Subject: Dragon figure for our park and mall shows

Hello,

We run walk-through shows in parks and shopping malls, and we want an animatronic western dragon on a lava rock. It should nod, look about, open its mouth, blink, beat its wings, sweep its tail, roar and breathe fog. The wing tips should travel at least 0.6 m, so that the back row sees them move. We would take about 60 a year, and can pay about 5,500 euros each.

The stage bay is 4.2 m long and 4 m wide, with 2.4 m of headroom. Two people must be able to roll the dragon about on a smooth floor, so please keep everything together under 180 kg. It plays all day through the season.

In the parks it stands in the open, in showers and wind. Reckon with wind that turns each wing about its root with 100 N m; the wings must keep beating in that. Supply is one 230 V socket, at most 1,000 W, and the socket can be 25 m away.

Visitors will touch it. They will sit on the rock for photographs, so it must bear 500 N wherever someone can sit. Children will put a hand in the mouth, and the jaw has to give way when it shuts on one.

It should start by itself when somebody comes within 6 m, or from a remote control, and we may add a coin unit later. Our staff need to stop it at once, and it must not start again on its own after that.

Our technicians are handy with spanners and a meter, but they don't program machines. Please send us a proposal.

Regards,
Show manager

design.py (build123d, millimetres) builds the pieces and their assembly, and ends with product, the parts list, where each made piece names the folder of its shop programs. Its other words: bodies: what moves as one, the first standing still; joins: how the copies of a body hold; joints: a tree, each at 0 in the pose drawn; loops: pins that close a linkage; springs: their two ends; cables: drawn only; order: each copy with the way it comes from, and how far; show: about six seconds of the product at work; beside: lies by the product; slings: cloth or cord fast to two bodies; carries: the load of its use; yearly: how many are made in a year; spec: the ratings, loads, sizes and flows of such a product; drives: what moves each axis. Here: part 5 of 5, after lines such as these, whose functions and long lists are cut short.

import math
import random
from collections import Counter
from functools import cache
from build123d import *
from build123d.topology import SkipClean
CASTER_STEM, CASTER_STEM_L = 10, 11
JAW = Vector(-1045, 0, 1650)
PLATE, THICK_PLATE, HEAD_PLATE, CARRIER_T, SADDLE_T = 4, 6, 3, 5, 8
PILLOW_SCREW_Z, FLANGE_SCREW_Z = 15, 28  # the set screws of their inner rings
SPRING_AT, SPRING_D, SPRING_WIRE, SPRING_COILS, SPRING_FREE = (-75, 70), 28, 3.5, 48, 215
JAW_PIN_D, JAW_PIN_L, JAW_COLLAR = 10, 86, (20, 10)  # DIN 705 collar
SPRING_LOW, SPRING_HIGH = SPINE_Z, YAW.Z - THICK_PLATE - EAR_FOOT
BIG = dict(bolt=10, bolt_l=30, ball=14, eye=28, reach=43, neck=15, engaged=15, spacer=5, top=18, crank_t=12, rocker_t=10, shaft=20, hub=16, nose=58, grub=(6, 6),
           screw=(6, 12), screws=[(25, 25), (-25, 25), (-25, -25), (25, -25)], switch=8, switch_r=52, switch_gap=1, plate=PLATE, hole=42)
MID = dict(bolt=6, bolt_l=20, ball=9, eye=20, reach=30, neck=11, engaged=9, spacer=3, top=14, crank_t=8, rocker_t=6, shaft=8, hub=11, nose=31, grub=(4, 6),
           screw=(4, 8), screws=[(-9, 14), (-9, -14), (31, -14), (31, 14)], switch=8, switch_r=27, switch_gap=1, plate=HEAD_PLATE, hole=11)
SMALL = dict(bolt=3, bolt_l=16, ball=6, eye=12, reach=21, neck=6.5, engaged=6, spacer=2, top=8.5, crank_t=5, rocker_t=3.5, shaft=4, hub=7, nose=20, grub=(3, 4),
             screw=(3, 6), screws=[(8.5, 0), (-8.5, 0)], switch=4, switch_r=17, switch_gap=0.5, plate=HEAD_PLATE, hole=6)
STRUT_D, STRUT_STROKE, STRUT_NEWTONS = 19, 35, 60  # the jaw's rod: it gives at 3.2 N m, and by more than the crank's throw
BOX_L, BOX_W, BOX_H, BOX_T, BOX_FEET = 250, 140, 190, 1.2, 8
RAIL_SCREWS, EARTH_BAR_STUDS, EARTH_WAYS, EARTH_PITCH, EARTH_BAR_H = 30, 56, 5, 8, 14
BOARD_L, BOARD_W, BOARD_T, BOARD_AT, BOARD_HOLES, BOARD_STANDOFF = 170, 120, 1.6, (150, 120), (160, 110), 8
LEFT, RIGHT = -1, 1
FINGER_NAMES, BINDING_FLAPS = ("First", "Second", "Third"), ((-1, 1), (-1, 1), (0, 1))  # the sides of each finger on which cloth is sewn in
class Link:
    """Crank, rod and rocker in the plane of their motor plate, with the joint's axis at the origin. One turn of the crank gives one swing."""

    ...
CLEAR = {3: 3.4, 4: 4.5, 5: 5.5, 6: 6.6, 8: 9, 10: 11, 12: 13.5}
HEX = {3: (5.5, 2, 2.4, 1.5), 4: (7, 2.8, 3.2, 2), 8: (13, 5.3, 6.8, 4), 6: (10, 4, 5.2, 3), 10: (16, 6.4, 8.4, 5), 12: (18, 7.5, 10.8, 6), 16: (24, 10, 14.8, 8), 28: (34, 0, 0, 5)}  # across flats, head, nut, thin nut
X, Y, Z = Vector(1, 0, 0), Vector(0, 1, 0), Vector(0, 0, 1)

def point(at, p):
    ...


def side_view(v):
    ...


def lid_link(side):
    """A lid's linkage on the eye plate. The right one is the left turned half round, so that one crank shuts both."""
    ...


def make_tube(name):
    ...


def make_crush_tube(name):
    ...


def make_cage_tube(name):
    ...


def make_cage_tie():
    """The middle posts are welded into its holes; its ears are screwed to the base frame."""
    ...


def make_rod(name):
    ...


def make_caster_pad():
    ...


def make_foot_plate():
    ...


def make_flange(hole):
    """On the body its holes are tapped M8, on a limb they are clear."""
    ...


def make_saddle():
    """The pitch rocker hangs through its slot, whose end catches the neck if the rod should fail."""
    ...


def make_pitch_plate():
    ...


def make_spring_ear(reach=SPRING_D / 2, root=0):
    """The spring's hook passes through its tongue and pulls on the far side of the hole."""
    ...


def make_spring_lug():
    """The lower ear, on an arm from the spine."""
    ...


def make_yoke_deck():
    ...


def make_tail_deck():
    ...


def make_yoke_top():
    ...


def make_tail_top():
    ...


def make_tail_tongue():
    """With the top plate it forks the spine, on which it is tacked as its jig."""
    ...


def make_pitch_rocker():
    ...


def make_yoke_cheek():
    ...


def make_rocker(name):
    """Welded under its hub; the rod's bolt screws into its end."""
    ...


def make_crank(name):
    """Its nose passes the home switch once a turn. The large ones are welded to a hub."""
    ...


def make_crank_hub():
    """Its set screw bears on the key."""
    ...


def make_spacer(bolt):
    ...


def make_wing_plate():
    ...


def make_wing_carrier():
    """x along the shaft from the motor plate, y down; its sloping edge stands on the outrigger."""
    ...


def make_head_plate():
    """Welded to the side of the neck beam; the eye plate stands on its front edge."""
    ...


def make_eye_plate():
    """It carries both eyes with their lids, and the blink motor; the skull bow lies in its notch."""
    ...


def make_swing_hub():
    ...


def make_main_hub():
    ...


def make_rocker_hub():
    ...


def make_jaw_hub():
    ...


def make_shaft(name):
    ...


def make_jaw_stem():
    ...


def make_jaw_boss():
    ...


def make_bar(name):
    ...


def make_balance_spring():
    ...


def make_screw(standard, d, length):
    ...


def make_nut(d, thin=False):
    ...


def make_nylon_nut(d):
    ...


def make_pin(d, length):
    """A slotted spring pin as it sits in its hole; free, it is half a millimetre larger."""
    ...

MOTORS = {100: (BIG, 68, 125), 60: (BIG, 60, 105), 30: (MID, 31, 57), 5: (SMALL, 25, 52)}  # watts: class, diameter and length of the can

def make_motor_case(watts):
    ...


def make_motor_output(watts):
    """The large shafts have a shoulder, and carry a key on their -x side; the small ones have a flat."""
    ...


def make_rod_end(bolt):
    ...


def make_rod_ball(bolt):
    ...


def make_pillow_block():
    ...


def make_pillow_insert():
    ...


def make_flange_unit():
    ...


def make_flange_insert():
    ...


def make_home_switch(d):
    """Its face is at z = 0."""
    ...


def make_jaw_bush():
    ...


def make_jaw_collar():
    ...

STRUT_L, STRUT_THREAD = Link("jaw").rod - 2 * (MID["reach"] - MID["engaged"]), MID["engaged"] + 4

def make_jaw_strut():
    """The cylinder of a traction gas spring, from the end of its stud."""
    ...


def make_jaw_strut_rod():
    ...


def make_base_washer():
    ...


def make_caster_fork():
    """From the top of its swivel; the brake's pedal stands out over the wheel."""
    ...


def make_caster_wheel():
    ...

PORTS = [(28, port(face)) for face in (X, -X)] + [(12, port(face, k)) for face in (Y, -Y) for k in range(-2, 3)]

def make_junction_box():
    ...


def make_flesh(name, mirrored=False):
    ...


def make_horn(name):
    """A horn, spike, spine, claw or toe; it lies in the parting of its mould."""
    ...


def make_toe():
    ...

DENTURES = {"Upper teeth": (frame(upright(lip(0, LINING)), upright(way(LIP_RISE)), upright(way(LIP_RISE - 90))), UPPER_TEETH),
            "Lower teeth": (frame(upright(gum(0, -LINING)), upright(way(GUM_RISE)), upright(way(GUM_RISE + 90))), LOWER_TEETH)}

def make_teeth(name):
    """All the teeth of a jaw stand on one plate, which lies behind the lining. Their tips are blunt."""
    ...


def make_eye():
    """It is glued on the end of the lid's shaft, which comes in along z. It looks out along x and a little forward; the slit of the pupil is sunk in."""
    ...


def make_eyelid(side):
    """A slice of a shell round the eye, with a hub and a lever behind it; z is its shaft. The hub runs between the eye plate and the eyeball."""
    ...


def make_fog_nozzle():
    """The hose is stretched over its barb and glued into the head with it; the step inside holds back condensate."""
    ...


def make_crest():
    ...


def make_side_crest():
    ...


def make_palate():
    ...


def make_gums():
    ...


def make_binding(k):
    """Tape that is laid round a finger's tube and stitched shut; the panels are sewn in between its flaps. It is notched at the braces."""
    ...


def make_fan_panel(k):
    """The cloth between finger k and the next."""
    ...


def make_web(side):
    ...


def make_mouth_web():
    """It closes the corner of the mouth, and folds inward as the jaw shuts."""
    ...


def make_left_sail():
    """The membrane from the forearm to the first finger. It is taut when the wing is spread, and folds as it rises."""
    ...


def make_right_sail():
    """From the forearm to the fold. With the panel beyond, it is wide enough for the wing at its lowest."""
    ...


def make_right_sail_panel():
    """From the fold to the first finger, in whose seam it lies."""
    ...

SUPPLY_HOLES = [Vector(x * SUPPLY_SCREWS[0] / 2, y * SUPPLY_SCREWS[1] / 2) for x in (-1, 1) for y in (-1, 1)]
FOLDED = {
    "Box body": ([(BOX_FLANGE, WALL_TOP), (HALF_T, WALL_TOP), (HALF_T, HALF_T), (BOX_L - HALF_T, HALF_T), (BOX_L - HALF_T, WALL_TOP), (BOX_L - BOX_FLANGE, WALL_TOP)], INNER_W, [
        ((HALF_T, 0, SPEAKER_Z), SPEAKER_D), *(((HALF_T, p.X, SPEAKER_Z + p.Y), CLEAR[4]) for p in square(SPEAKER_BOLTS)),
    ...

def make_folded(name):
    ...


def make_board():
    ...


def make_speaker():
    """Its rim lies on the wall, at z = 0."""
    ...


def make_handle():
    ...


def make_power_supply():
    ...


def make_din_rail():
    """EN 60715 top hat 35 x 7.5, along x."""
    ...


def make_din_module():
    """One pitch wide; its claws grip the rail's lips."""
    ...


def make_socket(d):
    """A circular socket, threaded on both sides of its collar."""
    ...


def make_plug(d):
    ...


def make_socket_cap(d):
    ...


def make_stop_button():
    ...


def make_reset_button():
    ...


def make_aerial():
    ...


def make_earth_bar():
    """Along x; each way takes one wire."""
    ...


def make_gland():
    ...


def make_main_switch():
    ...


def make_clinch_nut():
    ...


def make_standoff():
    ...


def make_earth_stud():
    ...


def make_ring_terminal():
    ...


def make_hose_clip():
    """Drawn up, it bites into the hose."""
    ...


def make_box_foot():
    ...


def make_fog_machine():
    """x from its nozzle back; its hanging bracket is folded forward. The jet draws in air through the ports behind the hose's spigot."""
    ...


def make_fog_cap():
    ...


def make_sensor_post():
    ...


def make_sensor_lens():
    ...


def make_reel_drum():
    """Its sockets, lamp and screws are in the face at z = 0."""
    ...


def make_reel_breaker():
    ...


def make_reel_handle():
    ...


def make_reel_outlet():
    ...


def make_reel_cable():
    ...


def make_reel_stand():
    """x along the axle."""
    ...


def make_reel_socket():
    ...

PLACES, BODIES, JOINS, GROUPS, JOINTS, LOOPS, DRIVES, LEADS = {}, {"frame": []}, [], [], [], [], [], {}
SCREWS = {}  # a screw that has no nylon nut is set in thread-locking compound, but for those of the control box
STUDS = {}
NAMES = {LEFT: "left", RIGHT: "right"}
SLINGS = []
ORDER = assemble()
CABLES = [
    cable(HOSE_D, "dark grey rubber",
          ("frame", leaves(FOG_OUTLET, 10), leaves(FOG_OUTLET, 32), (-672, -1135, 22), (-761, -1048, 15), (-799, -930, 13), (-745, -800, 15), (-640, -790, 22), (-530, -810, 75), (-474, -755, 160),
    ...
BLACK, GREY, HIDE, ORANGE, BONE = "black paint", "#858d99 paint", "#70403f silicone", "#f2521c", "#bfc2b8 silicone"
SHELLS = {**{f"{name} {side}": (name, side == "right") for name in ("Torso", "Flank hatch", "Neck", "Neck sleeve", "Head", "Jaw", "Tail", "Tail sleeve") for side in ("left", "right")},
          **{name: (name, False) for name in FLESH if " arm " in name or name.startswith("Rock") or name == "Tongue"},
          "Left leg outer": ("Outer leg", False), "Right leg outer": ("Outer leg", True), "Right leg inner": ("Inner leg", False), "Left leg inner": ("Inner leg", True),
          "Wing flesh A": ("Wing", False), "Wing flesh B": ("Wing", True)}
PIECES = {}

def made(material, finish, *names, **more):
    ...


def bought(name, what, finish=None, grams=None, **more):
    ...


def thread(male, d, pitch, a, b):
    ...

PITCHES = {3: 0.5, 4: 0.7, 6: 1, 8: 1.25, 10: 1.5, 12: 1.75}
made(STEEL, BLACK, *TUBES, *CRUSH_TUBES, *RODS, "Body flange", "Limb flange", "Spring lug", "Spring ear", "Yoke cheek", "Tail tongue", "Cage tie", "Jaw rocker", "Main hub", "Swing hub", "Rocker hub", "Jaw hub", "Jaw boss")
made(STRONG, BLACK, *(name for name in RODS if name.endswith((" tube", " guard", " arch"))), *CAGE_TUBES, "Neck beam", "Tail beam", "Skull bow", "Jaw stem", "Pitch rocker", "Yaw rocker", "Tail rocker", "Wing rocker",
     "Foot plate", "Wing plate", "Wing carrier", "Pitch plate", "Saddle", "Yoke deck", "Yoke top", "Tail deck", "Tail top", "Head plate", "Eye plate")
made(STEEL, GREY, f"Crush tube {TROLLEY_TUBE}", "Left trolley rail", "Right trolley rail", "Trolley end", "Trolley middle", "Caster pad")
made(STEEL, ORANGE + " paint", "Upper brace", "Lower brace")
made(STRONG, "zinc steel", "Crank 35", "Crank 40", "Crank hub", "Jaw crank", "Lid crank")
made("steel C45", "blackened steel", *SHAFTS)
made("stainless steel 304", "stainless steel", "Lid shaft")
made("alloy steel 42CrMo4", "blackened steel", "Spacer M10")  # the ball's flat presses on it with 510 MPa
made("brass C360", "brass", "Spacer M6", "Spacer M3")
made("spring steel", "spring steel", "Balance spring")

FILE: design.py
made("steel DC01", BLACK, *FOLDED)
made("FR4", "green plastic", "Sequencer board")
made("foam", HIDE, *SHELLS, "Toe")
made("foam", "#7c2f26 silicone", "Wing flesh A", "Wing flesh B")
made("foam", "#7a1a20 silicone", "Rock front", "Rock rear", "Rock left", "Rock right")
made("foam", "#c8283c silicone", "Tongue", "Palate", "Gums")
made("foam", ORANGE + " silicone", "Crest", "Side crest")
made("fabric", ORANGE + " fabric", "Upper fan panel", "Lower fan panel", "Left sail", "Right sail", "Right sail panel", "Left web", "Right web")
made("fabric", "#c8283c fabric", "Mouth web")
made("foam", BONE, "Horn", "Cheek horn", "Spike", "Stud")
made("foam", "#4a3c40 silicone", "Back spine")
made("foam", "#4a3c40 silicone", "Dark stud", folder="stud")
made("PA12", "black plastic", "Fog nozzle")
made("foam", "#c9a06a silicone", "Claw")
made("melamine", "#f0ead8 plastic", *DENTURES)
made("resin", "#f59a1c plastic", "Eye")
made("PA12", "#4a3030 plastic", "Left eyelid", "Right eyelid")

for name, kind in (("Wing plate", "wing"), ("Pitch plate", "pitch"), ("Yoke deck", "yaw"), ("Tail deck", "tail")):
    PIECES[name]["threads"] = [thread(False, 8, 1, p, p + Z * Link(kind).plate) for p in Link(kind).switch_seats]
for name, d, pitch, p in (("Head plate", 8, 1, Link("jaw").switch + side_view(JAW)), ("Eye plate", 4, 0.5, point(lid_link(LEFT), Link("lids").switch))):
    PIECES[name]["threads"] = [thread(False, d, pitch, p, p + Z * HEAD_PLATE)]

for name, (standard, d, length) in SCREWS.items():
    bought(name, f"{standard} {'' if standard == 'TAPPING' else 'M'}{d}x{length}")
for name, (d, length) in STUDS.items():
    bought(name, f"ROD M{d}x{length}")
for d in (3, 4, 10, 12):
    bought(f"Nylon nut M{d}", f"ISO10511 M{d}")
for size, grams in (("8x40", 10), ("6x32", 4), ("4x20", 1)):
    bought(f"Spring pin {size}", f"slotted spring pin ISO 8752 {size}", "blackened steel", grams)
for name, what in (("Panel nut M16", "ISO4035 M16x1"), ("Gland nut", "ISO4035 M16x1.5"), ("Mains gland", "GLAND M16"),
                   ("Clinch nut", "CLINCH M4"), ("Earth stud", "STUD M4x12"), ("Standoff", f"STANDOFF M3x{BOARD_STANDOFF}"), ("Box foot", f"FOOT 20x{BOX_FEET}")):
    bought(name, what)
bought("Main switch", "SWITCH rocker", "red plastic", 5)
for size, grams in ((BIG, 76), (MID, 27), (SMALL, 7)):
    d, end = size["bolt"], size["reach"]
    bought(f"Lock nut M{d}", f"ISO4035 M{d}")
    bought(f"Rod end M{d}", f"rod end M{d} female, ISO 12240-4 series K", "zinc steel", round(0.8 * grams), threads=[thread(False, d, PITCHES[d], (end, 0, 0), (end - size["engaged"] - 4, 0, 0))])
    bought(f"Rod end M{d} ball", f"rod end M{d} female, ISO 12240-4 series K", "steel", round(0.2 * grams))
for d, pitch, grams in ((8, 1, 14), (4, 0.5, 4)):
    bought(f"Switch nut M{d}", f"ISO4035 M{d}x{pitch}")
    bought(f"Home switch M{d}", f"inductive proximity switch M{d}, NPN, 24 V, IP67", "stainless steel", grams, threads=[thread(True, d, pitch, (0, 0, 0), (0, 0, -30))])
for name, watts, gearing, grams in (("Motor 100 W", 100, "worm gear motor, 180:1, 10 rpm", 2900), ("Motor 100 W wing", 100, "worm gear motor, 225:1, 8 rpm", 2900), ("Motor 60 W", 60, "worm gear motor, 180:1, 10 rpm", 2200),
                                    ("Motor 30 W", 30, "worm gear motor, 60:1, 30 rpm", 380), ("Motor 5 W", 5, "spur gear motor, 100:1, 60 rpm", 90)):
    size, what = MOTORS[watts][0], f"24 V DC {watts} W {gearing}, suppressed"  # chokes and capacitors at the brushes, to CISPR 14-1
    bought(name, what, "aluminium", grams, threads=[thread(False, size["screw"][0], PITCHES[size["screw"][0]], (x, y, 0), (x, y, -2 * size["screw"][0])) for x, y in size["screws"]])
    bought(name + " shaft", what, "steel", round(size["shaft"] ** 2 * 0.2) - 1)
for name, what, grams, insert, bore, z in (("Pillow block", "pillow block bearing unit UCP205", 600, 165, 25, PILLOW_SCREW_Z), ("Flange unit", "flange bearing unit UCF204", 440, 115, 20, FLANGE_SCREW_Z)):
    bought(name, what, BLACK, grams)
    bought(name + " insert", what, "blackened steel", insert, threads=[thread(False, 6, PITCHES[6], (bore / 2, 0, z), (bore / 2 + 6, 0, z))])
bought("Jaw bush", "flanged sintered bronze bush 10 x 13 x 10", "bronze", 5)
bought("Jaw collar", "shaft collar DIN 705, 10 mm", "zinc steel", 17, threads=[thread(False, 6, PITCHES[6], (JAW_PIN_D / 2, 0, JAW_COLLAR[1] / 2), (JAW_COLLAR[0] / 2, 0, JAW_COLLAR[1] / 2))])
for name, finish, grams, start, end in (("Jaw strut", BLACK, 75, 0, -STRUT_THREAD), ("Jaw strut rod", "steel", 14, -STRUT_L, STRUT_THREAD - STRUT_L)):
    bought(name, f"traction gas strut 6/{STRUT_D}, {STRUT_NEWTONS} N, stroke {STRUT_STROKE}, M6 ends", finish, grams, threads=[thread(True, 6, PITCHES[6], Z * start, Z * end)])
bought("Large washer M10", "hardened thick washer DIN 6340 M10", "zinc steel", 16)
bought("Caster", "braked swivel caster 70 mm, 100 kg, its M10 stem cut to length", "zinc steel", 330, threads=[thread(True, CASTER_STEM, PITCHES[CASTER_STEM], (0, 0, 0), Z * CASTER_STEM_L)])
bought("Caster wheel", PIECES["Caster"]["bought"], "#4c5058 plastic", 110)
bought("Junction box", "distribution box IP67 with ten keyed M12 sockets and two of 28 mm", "light grey plastic", 320,
       threads=[thread(True, d, 1, point(at, Z * 2), point(at, Z * 10)) for d, at in PORTS])
bought("Plug 12", "keyed circular plug M12, 4 poles 12 A, IP67", "black plastic", 12, threads=[thread(False, 12, 1, (0, 0, 3), (0, 0, 10))])
for name, grams in zip(FINGER_NAMES, (55, 47, 33)):
    bought(name + " finger binding", "polyester binding tape, cut to length", ORANGE + " fabric", grams, material="fabric")
bought("Power supply", "enclosed power supply 110/230 V to 24 V 600 W, with fan and fuse", "aluminium", 950, threads=[thread(False, 4, PITCHES[4], p, p + Z * 7) for p in SUPPLY_HOLES])
bought("Speaker", "weatherproof loudspeaker 5 inch, 4 ohm 20 W", "black plastic", 480)
bought("DIN rail", "DIN rail 35 x 7.5 x 48", "zinc steel", 16)
bought("Breaker", "residual current breaker with overcurrent trip, 230 V C10 30 mA, clip-on", "light grey plastic", 110)
bought("Contactor", "modular contactor, two poles 25 A, coil 24 V DC, clip-on", "light grey plastic", 130)
bought("Stop button", "latching stop button 16 mm, 24 V 3 A, IP65", "red plastic", 25, threads=[thread(True, 16, 1, (0, 0, 0), (0, 0, -14))])
bought("Reset button", "push button 16 mm, 24 V 3 A, IP65", "blue plastic", 12, threads=PIECES["Stop button"]["threads"])
bought("Aerial", "bulkhead stub aerial 433 MHz with U.FL lead, IP65", "black plastic", 12, threads=[thread(True, 8, 1, (0, 0, 0), (0, 0, -9))])
bought("Earth bar", f"earth terminal bar, {EARTH_WAYS} push-in ways to 4 mm2", "brass", 30)
bought("Ring terminal", "crimp ring terminal M4, to 6 mm2", "tin", 1)
bought("Hose clip", "worm-drive hose clip 20 to 32 x 9", "stainless steel", 12)
bought("Handle", "folding ring handle", "chrome", 45)
bought("Panel nut M28", "panel nut M28 x 1", "nickel", 12, threads=[thread(False, 28, 1, (0, 0, 0), (0, 0, HEX[28][3]))])
for d, what, grams in ((28, "24 poles 10 A", 60), (16, "3 poles 5 A", 15)):
    bought(f"Socket {d}", f"keyed circular socket {d} mm, {what}, IP67", "nickel", grams, threads=[thread(True, d, 1, (0, 0, 0), (0, 0, -12)), thread(True, d, 1, (0, 0, 2), (0, 0, 10))])
    bought(f"Plug {d}", f"keyed circular plug {d} mm, {what}, IP67", "black plastic", grams, threads=[thread(False, d, 1, (0, 0, 3), (0, 0, 10))])
for name, d in (("Socket cap", 16), ("Socket cap 12", 12), ("Socket cap 28", 28)):
    bought(name, f"screw cap for a circular socket {d} mm, IP67", "black plastic", d // 8, threads=PIECES[f"Plug {d}"]["threads"])
for what, parts in (("fog machine 230 V 400 W with thermostat, thermal fuse, vented hose spigot and 24 V trigger", (("Fog machine", "black paint", 1900), ("Fog machine cap", "white plastic", 10))),
                    ("infrared motion sensor on a post, 24 V, 90 degrees, 7 m", (("Sensor post", "black plastic", 330), ("Sensor lens", "white plastic", 3))),
                    ("cable reel 230 V 16 A with 30 mA trip, 30 m", (("Reel stand", "black paint", 900), ("Reel drum", "#f08a10 paint", 1600), ("Reel cable", "#55585c rubber", 3600), ("Reel socket", "#1e5a96 plastic", 60),
                                                                     ("Reel outlet", "#1e5a96 plastic", 20), ("Reel breaker", "black plastic", 60), ("Reel handle", "black plastic", 10)))):
    for name, finish, grams in parts:
        bought(name, what, finish, grams)

if __name__ == "__main__":
    assembly = Compound(children=[
        *[at * make_tube("Trolley middle") for at in PLACES["Trolley middle"]],  # Trolley middle
        *[at * make_tube("Trolley end") for at in PLACES["Trolley end"]],  # Trolley end
        *[at * make_tube("Left trolley rail") for at in PLACES["Left trolley rail"]],  # Left trolley rail
        *[at * make_tube("Right trolley rail") for at in PLACES["Right trolley rail"]],  # Right trolley rail
        *[at * make_crush_tube("Crush tube 50") for at in PLACES["Crush tube 50"]],  # Crush tube 50
        *[at * make_caster_pad() for at in PLACES["Caster pad"]],  # Caster pad
        *[at * make_caster_fork() for at in PLACES["Caster"]],  # Caster
        *[at * make_caster_wheel() for at in PLACES["Caster wheel"]],  # Caster wheel
        *[at * make_tube("Base cross tube") for at in PLACES["Base cross tube"]],  # Base cross tube
        *[at * make_tube("Base rail") for at in PLACES["Base rail"]],  # Base rail
        *[at * make_crush_tube("Base sleeve") for at in PLACES["Base sleeve"]],  # Base sleeve
        *[at * make_tube("Left outrigger") for at in PLACES["Left outrigger"]],  # Left outrigger
        *[at * make_foot_plate() for at in PLACES["Foot plate"]],  # Foot plate
        *[at * make_wing_plate() for at in PLACES["Wing plate"]],  # Wing plate
        *[at * make_wing_carrier() for at in PLACES["Wing carrier"]],  # Wing carrier
        *[at * make_tube("Right outrigger") for at in PLACES["Right outrigger"]],  # Right outrigger
        *[at * make_base_washer() for at in PLACES["Large washer M10"]],  # Large washer M10
        *[at * make_screw("ISO4017", 10, 110) for at in PLACES["Bolt M10x110"]],  # Bolt M10x110
        *[at * make_nylon_nut(10) for at in PLACES["Nylon nut M10"]],  # Nylon nut M10
        *[at * make_junction_box() for at in PLACES["Junction box"]],  # Junction box
        *[at * make_screw("TAPPING", 4.2, 13) for at in PLACES["Tapping screw 4.2x13"]],  # Tapping screw 4.2x13
        *[at * make_plug(28) for at in PLACES["Plug 28"]],  # Plug 28
        *[at * make_socket_cap(12) for at in PLACES["Socket cap 12"]],  # Socket cap 12
        *[at * make_plug(12) for at in PLACES["Plug 12"]],  # Plug 12
        *[at * make_rocker_hub() for at in PLACES["Rocker hub"]],  # Rocker hub
        *[at * make_rocker("wing") for at in PLACES["Wing rocker"]],  # Wing rocker
        *[at * make_shaft("Wing shaft") for at in PLACES["Wing shaft"]],  # Wing shaft
        *[at * make_pin(8, 40) for at in PLACES["Spring pin 8x40"]],  # Spring pin 8x40
        *[at * make_pillow_block() for at in PLACES["Pillow block"]],  # Pillow block
        *[at * make_pillow_insert() for at in PLACES["Pillow block insert"]],  # Pillow block insert
        *[at * make_screw("ISO4026", 6, 6) for at in PLACES["Set screw M6x6"]],  # Set screw M6x6
        *[at * make_screw("ISO4017", 10, 35) for at in PLACES["Bolt M10x35"]],  # Bolt M10x35
        *[at * make_motor_case(100) for at in PLACES["Motor 100 W wing"]],  # Motor 100 W wing
        *[at * make_motor_output(100) for at in PLACES["Motor 100 W wing shaft"]],  # Motor 100 W wing shaft
        *[at * make_screw("ISO7380", 6, 12) for at in PLACES["Button screw M6x12"]],  # Button screw M6x12
        *[at * make_home_switch(8) for at in PLACES["Home switch M8"]],  # Home switch M8
        *[at * make_nut(8, thin=True) for at in PLACES["Switch nut M8"]],  # Switch nut M8
        *[at * make_crank_hub() for at in PLACES["Crank hub"]],  # Crank hub
        *[at * make_crank("yaw") for at in PLACES["Crank 40"]],  # Crank 40
        *[at * make_spacer(10) for at in PLACES["Spacer M10"]],  # Spacer M10
        *[at * make_screw("ROD", 10, 94) for at in PLACES["Rod M10x94"]],  # Rod M10x94
        *[at * make_nut(10, thin=True) for at in PLACES["Lock nut M10"]],  # Lock nut M10
        *[at * make_rod_end(10) for at in PLACES["Rod end M10"]],  # Rod end M10
        *[at * make_rod_ball(10) for at in PLACES["Rod end M10 ball"]],  # Rod end M10 ball
        *[at * make_screw("ISO4762", 10, 30) for at in PLACES["Cap screw M10x30"]],  # Cap screw M10x30
        *[at * make_cage_tie() for at in PLACES["Cage tie"]],  # Cage tie
        *[at * make_cage_tube("Rock post 80") for at in PLACES["Rock post 80"]],  # Rock post 80
        *[at * make_crush_tube("Foot plug") for at in PLACES["Foot plug"]],  # Foot plug
        *[at * make_cage_tube("Long rock rib") for at in PLACES["Long rock rib"]],  # Long rock rib
        *[at * make_cage_tube("Rock post 120") for at in PLACES["Rock post 120"]],  # Rock post 120
        *[at * make_cage_tube("Short rock rib") for at in PLACES["Short rock rib"]],  # Short rock rib
        *[at * make_cage_tube("Crank guard") for at in PLACES["Crank guard"]],  # Crank guard
        *[at * make_cage_tube("Rocker guard") for at in PLACES["Rocker guard"]],  # Rocker guard
        *[at * make_cage_tube("Rock bar") for at in PLACES["Rock bar"]],  # Rock bar
        *[at * make_cage_tube("Rock post 104") for at in PLACES["Rock post 104"]],  # Rock post 104
        *[at * make_rod("Rock arch") for at in PLACES["Rock arch"]],  # Rock arch
        *[at * make_tube("Spine") for at in PLACES["Spine"]],  # Spine
        *[at * make_crush_tube("Crush tube 40") for at in PLACES["Crush tube 40"]],  # Crush tube 40
        *[at * make_rod("Torso hoop A") for at in PLACES["Torso hoop A"]],  # Torso hoop A
        *[at * make_rod("Torso hoop B") for at in PLACES["Torso hoop B"]],  # Torso hoop B
        *[at * make_rod("Torso hoop C") for at in PLACES["Torso hoop C"]],  # Torso hoop C
        *[at * make_rod("Torso hoop D") for at in PLACES["Torso hoop D"]],  # Torso hoop D
        *[at * make_tube("Neck post") for at in PLACES["Neck post"]],  # Neck post
        *[at * make_rod("Collar hoop") for at in PLACES["Collar hoop"]],  # Collar hoop
        *[at * make_pitch_plate() for at in PLACES["Pitch plate"]],  # Pitch plate
        *[at * make_tube("Shoulder arm") for at in PLACES["Shoulder arm"]],  # Shoulder arm
        *[at * make_tube("Shoulder bar") for at in PLACES["Shoulder bar"]],  # Shoulder bar
        *[at * make_tube("Hip bar") for at in PLACES["Hip bar"]],  # Hip bar
        *[at * make_saddle() for at in PLACES["Saddle"]],  # Saddle
        *[at * make_spring_lug() for at in PLACES["Spring lug"]],  # Spring lug
        *[at * make_flange(8) for at in PLACES["Body flange"]],  # Body flange
        *[at * make_motor_case(100) for at in PLACES["Motor 100 W"]],  # Motor 100 W
        *[at * make_motor_output(100) for at in PLACES["Motor 100 W shaft"]],  # Motor 100 W shaft
        *[at * make_crank("pitch") for at in PLACES["Crank 35"]],  # Crank 35
        *[at * make_socket_cap(28) for at in PLACES["Socket cap 28"]],  # Socket cap 28
        *[at * make_main_hub() for at in PLACES["Main hub"]],  # Main hub
        *[at * make_pitch_rocker() for at in PLACES["Pitch rocker"]],  # Pitch rocker
        *[at * make_yoke_cheek() for at in PLACES["Yoke cheek"]],  # Yoke cheek
        *[at * make_yoke_deck() for at in PLACES["Yoke deck"]],  # Yoke deck
        *[at * make_tube("Deck post") for at in PLACES["Deck post"]],  # Deck post
        *[at * make_yoke_top() for at in PLACES["Yoke top"]],  # Yoke top
        *[at * make_spring_ear() for at in PLACES["Spring ear"]],  # Spring ear
        *[at * make_rod("Hose guide") for at in PLACES["Hose guide"]],  # Hose guide
        *[at * make_swing_hub() for at in PLACES["Swing hub"]],  # Swing hub
        *[at * make_rocker("yaw") for at in PLACES["Yaw rocker"]],  # Yaw rocker
        *[at * make_tube("Neck beam") for at in PLACES["Neck beam"]],  # Neck beam
        *[at * make_rod("Neck hoop A") for at in PLACES["Neck hoop A"]],  # Neck hoop A
        *[at * make_rod("Neck hoop B") for at in PLACES["Neck hoop B"]],  # Neck hoop B
        *[at * make_rod("Neck hoop C") for at in PLACES["Neck hoop C"]],  # Neck hoop C
        *[at * make_head_plate() for at in PLACES["Head plate"]],  # Head plate
        *[at * make_jaw_boss() for at in PLACES["Jaw boss"]],  # Jaw boss
        *[at * make_eye_plate() for at in PLACES["Eye plate"]],  # Eye plate
        *[at * make_bar("Lid shaft") for at in PLACES["Lid shaft"]],  # Lid shaft
        *[at * make_rod("Skull bow") for at in PLACES["Skull bow"]],  # Skull bow
        *[at * make_jaw_bush() for at in PLACES["Jaw bush"]],  # Jaw bush
        *[at * make_jaw_hub() for at in PLACES["Jaw hub"]],  # Jaw hub
        *[at * make_rocker("jaw") for at in PLACES["Jaw rocker"]],  # Jaw rocker
        *[at * make_jaw_stem() for at in PLACES["Jaw stem"]],  # Jaw stem
        *[at * make_rod("Jaw bow") for at in PLACES["Jaw bow"]],  # Jaw bow
        *[at * make_shaft("Jaw pin") for at in PLACES["Jaw pin"]],  # Jaw pin
        *[at * make_pin(4, 20) for at in PLACES["Spring pin 4x20"]],  # Spring pin 4x20
        *[at * make_jaw_collar() for at in PLACES["Jaw collar"]],  # Jaw collar
        *[at * make_motor_case(30) for at in PLACES["Motor 30 W"]],  # Motor 30 W
        *[at * make_motor_output(30) for at in PLACES["Motor 30 W shaft"]],  # Motor 30 W shaft
        *[at * make_screw("ISO7380", 4, 8) for at in PLACES["Button screw M4x8"]],  # Button screw M4x8
        *[at * make_crank("jaw") for at in PLACES["Jaw crank"]],  # Jaw crank
        *[at * make_screw("ISO4026", 4, 6) for at in PLACES["Set screw M4x6"]],  # Set screw M4x6
        *[at * make_spacer(6) for at in PLACES["Spacer M6"]],  # Spacer M6
        *[at * make_jaw_strut() for at in PLACES["Jaw strut"]],  # Jaw strut
        *[at * make_jaw_strut_rod() for at in PLACES["Jaw strut rod"]],  # Jaw strut rod
        *[at * make_nut(6, thin=True) for at in PLACES["Lock nut M6"]],  # Lock nut M6
        *[at * make_rod_end(6) for at in PLACES["Rod end M6"]],  # Rod end M6
        *[at * make_rod_ball(6) for at in PLACES["Rod end M6 ball"]],  # Rod end M6 ball
        *[at * make_screw("ISO4762", 6, 20) for at in PLACES["Cap screw M6x20"]],  # Cap screw M6x20
        *[at * make_motor_case(5) for at in PLACES["Motor 5 W"]],  # Motor 5 W
        *[at * make_motor_output(5) for at in PLACES["Motor 5 W shaft"]],  # Motor 5 W shaft
        *[at * make_screw("ISO7380", 3, 6) for at in PLACES["Button screw M3x6"]],  # Button screw M3x6
        *[at * make_home_switch(4) for at in PLACES["Home switch M4"]],  # Home switch M4
        *[at * make_nut(4, thin=True) for at in PLACES["Switch nut M4"]],  # Switch nut M4
        *[at * make_crank("lids") for at in PLACES["Lid crank"]],  # Lid crank
        *[at * make_screw("ISO4026", 3, 4) for at in PLACES["Set screw M3x4"]],  # Set screw M3x4
        *[at * make_eyelid(LEFT) for at in PLACES["Left eyelid"]],  # Left eyelid
        *[at * make_spacer(3) for at in PLACES["Spacer M3"]],  # Spacer M3
        *[at * make_screw("ROD", 3, 40) for at in PLACES["Rod M3x40"]],  # Rod M3x40
        *[at * make_nut(3, thin=True) for at in PLACES["Lock nut M3"]],  # Lock nut M3
        *[at * make_rod_end(3) for at in PLACES["Rod end M3"]],  # Rod end M3
        *[at * make_rod_ball(3) for at in PLACES["Rod end M3 ball"]],  # Rod end M3 ball
        *[at * make_screw("ISO4762", 3, 16) for at in PLACES["Cap screw M3x16"]],  # Cap screw M3x16
        *[at * make_nylon_nut(3) for at in PLACES["Nylon nut M3"]],  # Nylon nut M3
        *[at * make_eye() for at in PLACES["Eye"]],  # Eye
        *[at * make_eyelid(RIGHT) for at in PLACES["Right eyelid"]],  # Right eyelid
        *[at * make_screw("ISO4762", 3, 20) for at in PLACES["Cap screw M3x20"]],  # Cap screw M3x20
        *[at * make_flange_unit() for at in PLACES["Flange unit"]],  # Flange unit
        *[at * make_flange_insert() for at in PLACES["Flange unit insert"]],  # Flange unit insert
        *[at * make_screw("ISO7380", 10, 35) for at in PLACES["Button screw M10x35"]],  # Button screw M10x35
        *[at * make_screw("ISO7380", 10, 30) for at in PLACES["Button screw M10x30"]],  # Button screw M10x30
        *[at * make_shaft("Swing shaft") for at in PLACES["Swing shaft"]],  # Swing shaft
        *[at * make_pin(6, 32) for at in PLACES["Spring pin 6x32"]],  # Spring pin 6x32
        *[at * make_motor_case(60) for at in PLACES["Motor 60 W"]],  # Motor 60 W
        *[at * make_motor_output(60) for at in PLACES["Motor 60 W shaft"]],  # Motor 60 W shaft
        *[at * make_screw("ISO7380", 6, 16) for at in PLACES["Button screw M6x16"]],  # Button screw M6x16
        *[at * make_screw("ROD", 10, 114) for at in PLACES["Rod M10x114"]],  # Rod M10x114
        *[at * make_shaft("Pitch shaft") for at in PLACES["Pitch shaft"]],  # Pitch shaft
        *[at * make_tail_deck() for at in PLACES["Tail deck"]],  # Tail deck
        *[at * make_tail_top() for at in PLACES["Tail top"]],  # Tail top
        *[at * make_tail_tongue() for at in PLACES["Tail tongue"]],  # Tail tongue
        *[at * make_rocker("tail") for at in PLACES["Tail rocker"]],  # Tail rocker
        *[at * make_tube("Tail beam") for at in PLACES["Tail beam"]],  # Tail beam
        *[at * make_rod("Tail hoop A") for at in PLACES["Tail hoop A"]],  # Tail hoop A
        *[at * make_rod("Tail hoop B") for at in PLACES["Tail hoop B"]],  # Tail hoop B
        *[at * make_rod("Tail hoop C") for at in PLACES["Tail hoop C"]],  # Tail hoop C
        *[at * make_rod("Tail tube") for at in PLACES["Tail tube"]],  # Tail tube
        *[at * make_screw("ISO4017", 10, 40) for at in PLACES["Bolt M10x40"]],  # Bolt M10x40
        *[at * make_screw("ROD", 10, 74) for at in PLACES["Rod M10x74"]],  # Rod M10x74
        *[at * make_balance_spring() for at in PLACES["Balance spring"]],  # Balance spring
        *[at * make_screw("ISO4017", 10, 65) for at in PLACES["Bolt M10x65"]],  # Bolt M10x65
        *[at * make_flesh("Neck", mirrored=True) for at in PLACES["Neck right"]],  # Neck right
        *[at * make_flesh("Neck") for at in PLACES["Neck left"]],  # Neck left
        *[at * make_flesh("Tail", mirrored=True) for at in PLACES["Tail right"]],  # Tail right
        *[at * make_flesh("Tail") for at in PLACES["Tail left"]],  # Tail left
        *[at * make_flesh("Jaw", mirrored=True) for at in PLACES["Jaw right"]],  # Jaw right
        *[at * make_flesh("Jaw") for at in PLACES["Jaw left"]],  # Jaw left
        *[at * make_flesh("Head", mirrored=True) for at in PLACES["Head right"]],  # Head right
        *[at * make_flesh("Head") for at in PLACES["Head left"]],  # Head left
        *[at * make_flesh("Torso", mirrored=True) for at in PLACES["Torso right"]],  # Torso right
        *[at * make_flesh("Torso") for at in PLACES["Torso left"]],  # Torso left
        *[at * make_flesh("Neck sleeve") for at in PLACES["Neck sleeve left"]],  # Neck sleeve left
        *[at * make_flesh("Neck sleeve", mirrored=True) for at in PLACES["Neck sleeve right"]],  # Neck sleeve right
        *[at * make_flesh("Tail sleeve") for at in PLACES["Tail sleeve left"]],  # Tail sleeve left
        *[at * make_flesh("Tail sleeve", mirrored=True) for at in PLACES["Tail sleeve right"]],  # Tail sleeve right
        *[at * make_rod("Left arm tube") for at in PLACES["Left arm tube"]],  # Left arm tube
        *[at * make_flange(CLEAR[8]) for at in PLACES["Limb flange"]],  # Limb flange
        *[at * make_screw("ISO4762", 8, 16) for at in PLACES["Cap screw M8x16"]],  # Cap screw M8x16
        *[at * make_rod("Left leg tube") for at in PLACES["Left leg tube"]],  # Left leg tube
        *[at * make_flesh("Inner leg", mirrored=True) for at in PLACES["Left leg inner"]],  # Left leg inner
        *[at * make_rod("Right arm tube") for at in PLACES["Right arm tube"]],  # Right arm tube
        *[at * make_rod("Right leg tube") for at in PLACES["Right leg tube"]],  # Right leg tube
        *[at * make_flesh("Inner leg") for at in PLACES["Right leg inner"]],  # Right leg inner
        *[at * make_screw("ISO4017", 12, 25) for at in PLACES["Bolt M12x25"]],  # Bolt M12x25
        *[at * make_nylon_nut(12) for at in PLACES["Nylon nut M12"]],  # Nylon nut M12
        *[at * make_flesh("Rock front") for at in PLACES["Rock front"]],  # Rock front
        *[at * make_flesh("Rock rear") for at in PLACES["Rock rear"]],  # Rock rear
        *[at * make_flesh("Rock left") for at in PLACES["Rock left"]],  # Rock left
        *[at * make_flesh("Rock right") for at in PLACES["Rock right"]],  # Rock right
        *[at * make_flesh("Left arm rear") for at in PLACES["Left arm rear"]],  # Left arm rear
        *[at * make_flesh("Left arm front") for at in PLACES["Left arm front"]],  # Left arm front
        *[at * make_flesh("Outer leg") for at in PLACES["Left leg outer"]],  # Left leg outer
        *[at * make_toe() for at in PLACES["Toe"]],  # Toe
        *[at * make_horn("Claw") for at in PLACES["Claw"]],  # Claw
        *[at * make_web(LEFT) for at in PLACES["Left web"]],  # Left web
        *[at * make_rod("First finger tube") for at in PLACES["First finger tube"]],  # First finger tube
        *[at * make_rod("Second finger tube") for at in PLACES["Second finger tube"]],  # Second finger tube
        *[at * make_rod("Third finger tube") for at in PLACES["Third finger tube"]],  # Third finger tube
        *[at * make_bar("Upper brace") for at in PLACES["Upper brace"]],  # Upper brace
        *[at * make_bar("Lower brace") for at in PLACES["Lower brace"]],  # Lower brace
        *[at * make_binding(0) for at in PLACES["First finger binding"]],  # First finger binding
        *[at * make_binding(1) for at in PLACES["Second finger binding"]],  # Second finger binding
        *[at * make_binding(2) for at in PLACES["Third finger binding"]],  # Third finger binding
        *[at * make_fan_panel(0) for at in PLACES["Upper fan panel"]],  # Upper fan panel
        *[at * make_fan_panel(1) for at in PLACES["Lower fan panel"]],  # Lower fan panel
        *[at * make_flesh("Wing", mirrored=True) for at in PLACES["Wing flesh B"]],  # Wing flesh B
        *[at * make_flesh("Wing") for at in PLACES["Wing flesh A"]],  # Wing flesh A
        *[at * make_left_sail() for at in PLACES["Left sail"]],  # Left sail
        *[at * make_flesh("Right arm front") for at in PLACES["Right arm front"]],  # Right arm front
        *[at * make_flesh("Right arm rear") for at in PLACES["Right arm rear"]],  # Right arm rear
        *[at * make_flesh("Outer leg", mirrored=True) for at in PLACES["Right leg outer"]],  # Right leg outer
        *[at * make_web(RIGHT) for at in PLACES["Right web"]],  # Right web
        *[at * make_right_sail_panel() for at in PLACES["Right sail panel"]],  # Right sail panel
        *[at * make_right_sail() for at in PLACES["Right sail"]],  # Right sail
        *[at * make_fog_nozzle() for at in PLACES["Fog nozzle"]],  # Fog nozzle
        *[at * make_teeth("Upper teeth") for at in PLACES["Upper teeth"]],  # Upper teeth
        *[at * make_palate() for at in PLACES["Palate"]],  # Palate
        *[at * make_teeth("Lower teeth") for at in PLACES["Lower teeth"]],  # Lower teeth
        *[at * make_gums() for at in PLACES["Gums"]],  # Gums
        *[at * make_flesh("Tongue") for at in PLACES["Tongue"]],  # Tongue

        *[at * make_mouth_web() for at in PLACES["Mouth web"]],  # Mouth web
        *[at * make_crest() for at in PLACES["Crest"]],  # Crest
        *[at * make_side_crest() for at in PLACES["Side crest"]],  # Side crest
        *[at * make_horn("Stud") for at in PLACES["Dark stud"]],  # Dark stud
        *[at * make_horn("Stud") for at in PLACES["Stud"]],  # Stud
        *[at * make_horn("Spike") for at in PLACES["Spike"]],  # Spike
        *[at * make_horn("Cheek horn") for at in PLACES["Cheek horn"]],  # Cheek horn
        *[at * make_horn("Horn") for at in PLACES["Horn"]],  # Horn
        *[at * make_horn("Back spine") for at in PLACES["Back spine"]],  # Back spine
        *[at * make_flesh("Flank hatch") for at in PLACES["Flank hatch left"]],  # Flank hatch left
        *[at * make_flesh("Flank hatch", mirrored=True) for at in PLACES["Flank hatch right"]],  # Flank hatch right
        *[at * make_folded("Box body") for at in PLACES["Box body"]],  # Box body
        *[at * make_clinch_nut() for at in PLACES["Clinch nut"]],  # Clinch nut
        *[at * make_box_foot() for at in PLACES["Box foot"]],  # Box foot
        *[at * make_power_supply() for at in PLACES["Power supply"]],  # Power supply
        *[at * make_screw("ISO7380", 4, 6) for at in PLACES["Button screw M4x6"]],  # Button screw M4x6
        *[at * make_speaker() for at in PLACES["Speaker"]],  # Speaker
        *[at * make_screw("ISO7380", 4, 12) for at in PLACES["Button screw M4x12"]],  # Button screw M4x12
        *[at * make_nylon_nut(4) for at in PLACES["Nylon nut M4"]],  # Nylon nut M4
        *[at * make_din_rail() for at in PLACES["DIN rail"]],  # DIN rail
        *[at * make_earth_stud() for at in PLACES["Earth stud"]],  # Earth stud
        *[at * make_ring_terminal() for at in PLACES["Ring terminal"]],  # Ring terminal
        *[at * make_earth_bar() for at in PLACES["Earth bar"]],  # Earth bar
        *[at * make_din_module() for at in PLACES["Contactor"]],  # Contactor
        *[at * make_din_module() for at in PLACES["Breaker"]],  # Breaker
        *[at * make_main_switch() for at in PLACES["Main switch"]],  # Main switch
        *[at * make_aerial() for at in PLACES["Aerial"]],  # Aerial
        *[at * make_gland() for at in PLACES["Mains gland"]],  # Mains gland
        *[at * make_nut(16, thin=True) for at in PLACES["Gland nut"]],  # Gland nut
        *[at * make_folded("Box board side") for at in PLACES["Box board side"]],  # Box board side
        *[at * make_standoff() for at in PLACES["Standoff"]],  # Standoff
        *[at * make_board() for at in PLACES["Sequencer board"]],  # Sequencer board
        *[at * make_stop_button() for at in PLACES["Stop button"]],  # Stop button
        *[at * make_nut(16, thin=True) for at in PLACES["Panel nut M16"]],  # Panel nut M16
        *[at * make_reset_button() for at in PLACES["Reset button"]],  # Reset button
        *[at * make_folded("Box socket side") for at in PLACES["Box socket side"]],  # Box socket side
        *[at * make_socket(28) for at in PLACES["Socket 28"]],  # Socket 28
        *[at * make_nut(28, thin=True) for at in PLACES["Panel nut M28"]],  # Panel nut M28
        *[at * make_socket(16) for at in PLACES["Socket 16"]],  # Socket 16
        *[at * make_folded("Box lid") for at in PLACES["Box lid"]],  # Box lid
        *[at * make_handle() for at in PLACES["Handle"]],  # Handle
        *[at * make_screw("ISO7380", 4, 10) for at in PLACES["Button screw M4x10"]],  # Button screw M4x10
        *[at * make_plug(16) for at in PLACES["Plug 16"]],  # Plug 16
        *[at * make_socket_cap(16) for at in PLACES["Socket cap"]],  # Socket cap
        *[at * make_fog_machine() for at in PLACES["Fog machine"]],  # Fog machine
        *[at * make_fog_cap() for at in PLACES["Fog machine cap"]],  # Fog machine cap
        *[at * make_hose_clip() for at in PLACES["Hose clip"]],  # Hose clip
        *[at * make_sensor_post() for at in PLACES["Sensor post"]],  # Sensor post
        *[at * make_sensor_lens() for at in PLACES["Sensor lens"]],  # Sensor lens
        *[at * make_reel_stand() for at in PLACES["Reel stand"]],  # Reel stand
        *[at * make_reel_drum() for at in PLACES["Reel drum"]],  # Reel drum
        *[at * make_reel_cable() for at in PLACES["Reel cable"]],  # Reel cable
        *[at * make_reel_socket() for at in PLACES["Reel socket"]],  # Reel socket
        *[at * make_reel_outlet() for at in PLACES["Reel outlet"]],  # Reel outlet
        *[at * make_reel_breaker() for at in PLACES["Reel breaker"]],  # Reel breaker
        *[at * make_reel_handle() for at in PLACES["Reel handle"]],  # Reel handle
    ])

product = {
    "name": "Animatronic western dragon",
    "yearly": 60,
    "pieces": PIECES,
    "bodies": BODIES,
    "joins": JOINS,
    "joints": JOINTS,
    "loops": LOOPS,
    "drives": DRIVES,
    "slings": SLINGS,  # at the ends of their swings the sails stretch by 2%, the mouth's webs by 10%, the sleeves by a third
    "springs": [{"copy": "Balance spring-1", "from": ["frame", [*SPRING_AT, SPRING_LOW]], "to": ["yoke", [*SPRING_AT, SPRING_HIGH]]}],
    "cables": CABLES,
    "order": ORDER,
    "carries": [{"on": ["Rock front-1", "Rock left-1"], "newtons": 500}],  # a visitor who sits on the rock
    "beside": ["Box body-1", "Fog machine-1", "Sensor post-1", "Reel stand-1"],
    "show": [{"move": {"pitch": 12, "yaw": 18, "jaw": -28, "tail": -14, "left wing": 24, "right wing": -14}, "seconds": 2.6},
             {"move": {"blink": 80}, "seconds": 0.5},
             {"move": {"blink": 0, "yaw": -18, "tail": 14, "pitch": 4, "left wing": 2, "right wing": 8}, "seconds": 2.4},
             {"move": {"pitch": -4, "yaw": 0, "jaw": 0, "tail": 0, "left wing": 0, "right wing": 0}, "seconds": 1.3}],
    "spec": {"grams": 144000, "volts": 230, "watts": 1000,
             "loads": [{"joint": NAMES[side] + " wing", "newton_metres": 100} for side in (LEFT, RIGHT)]},  # wind
}
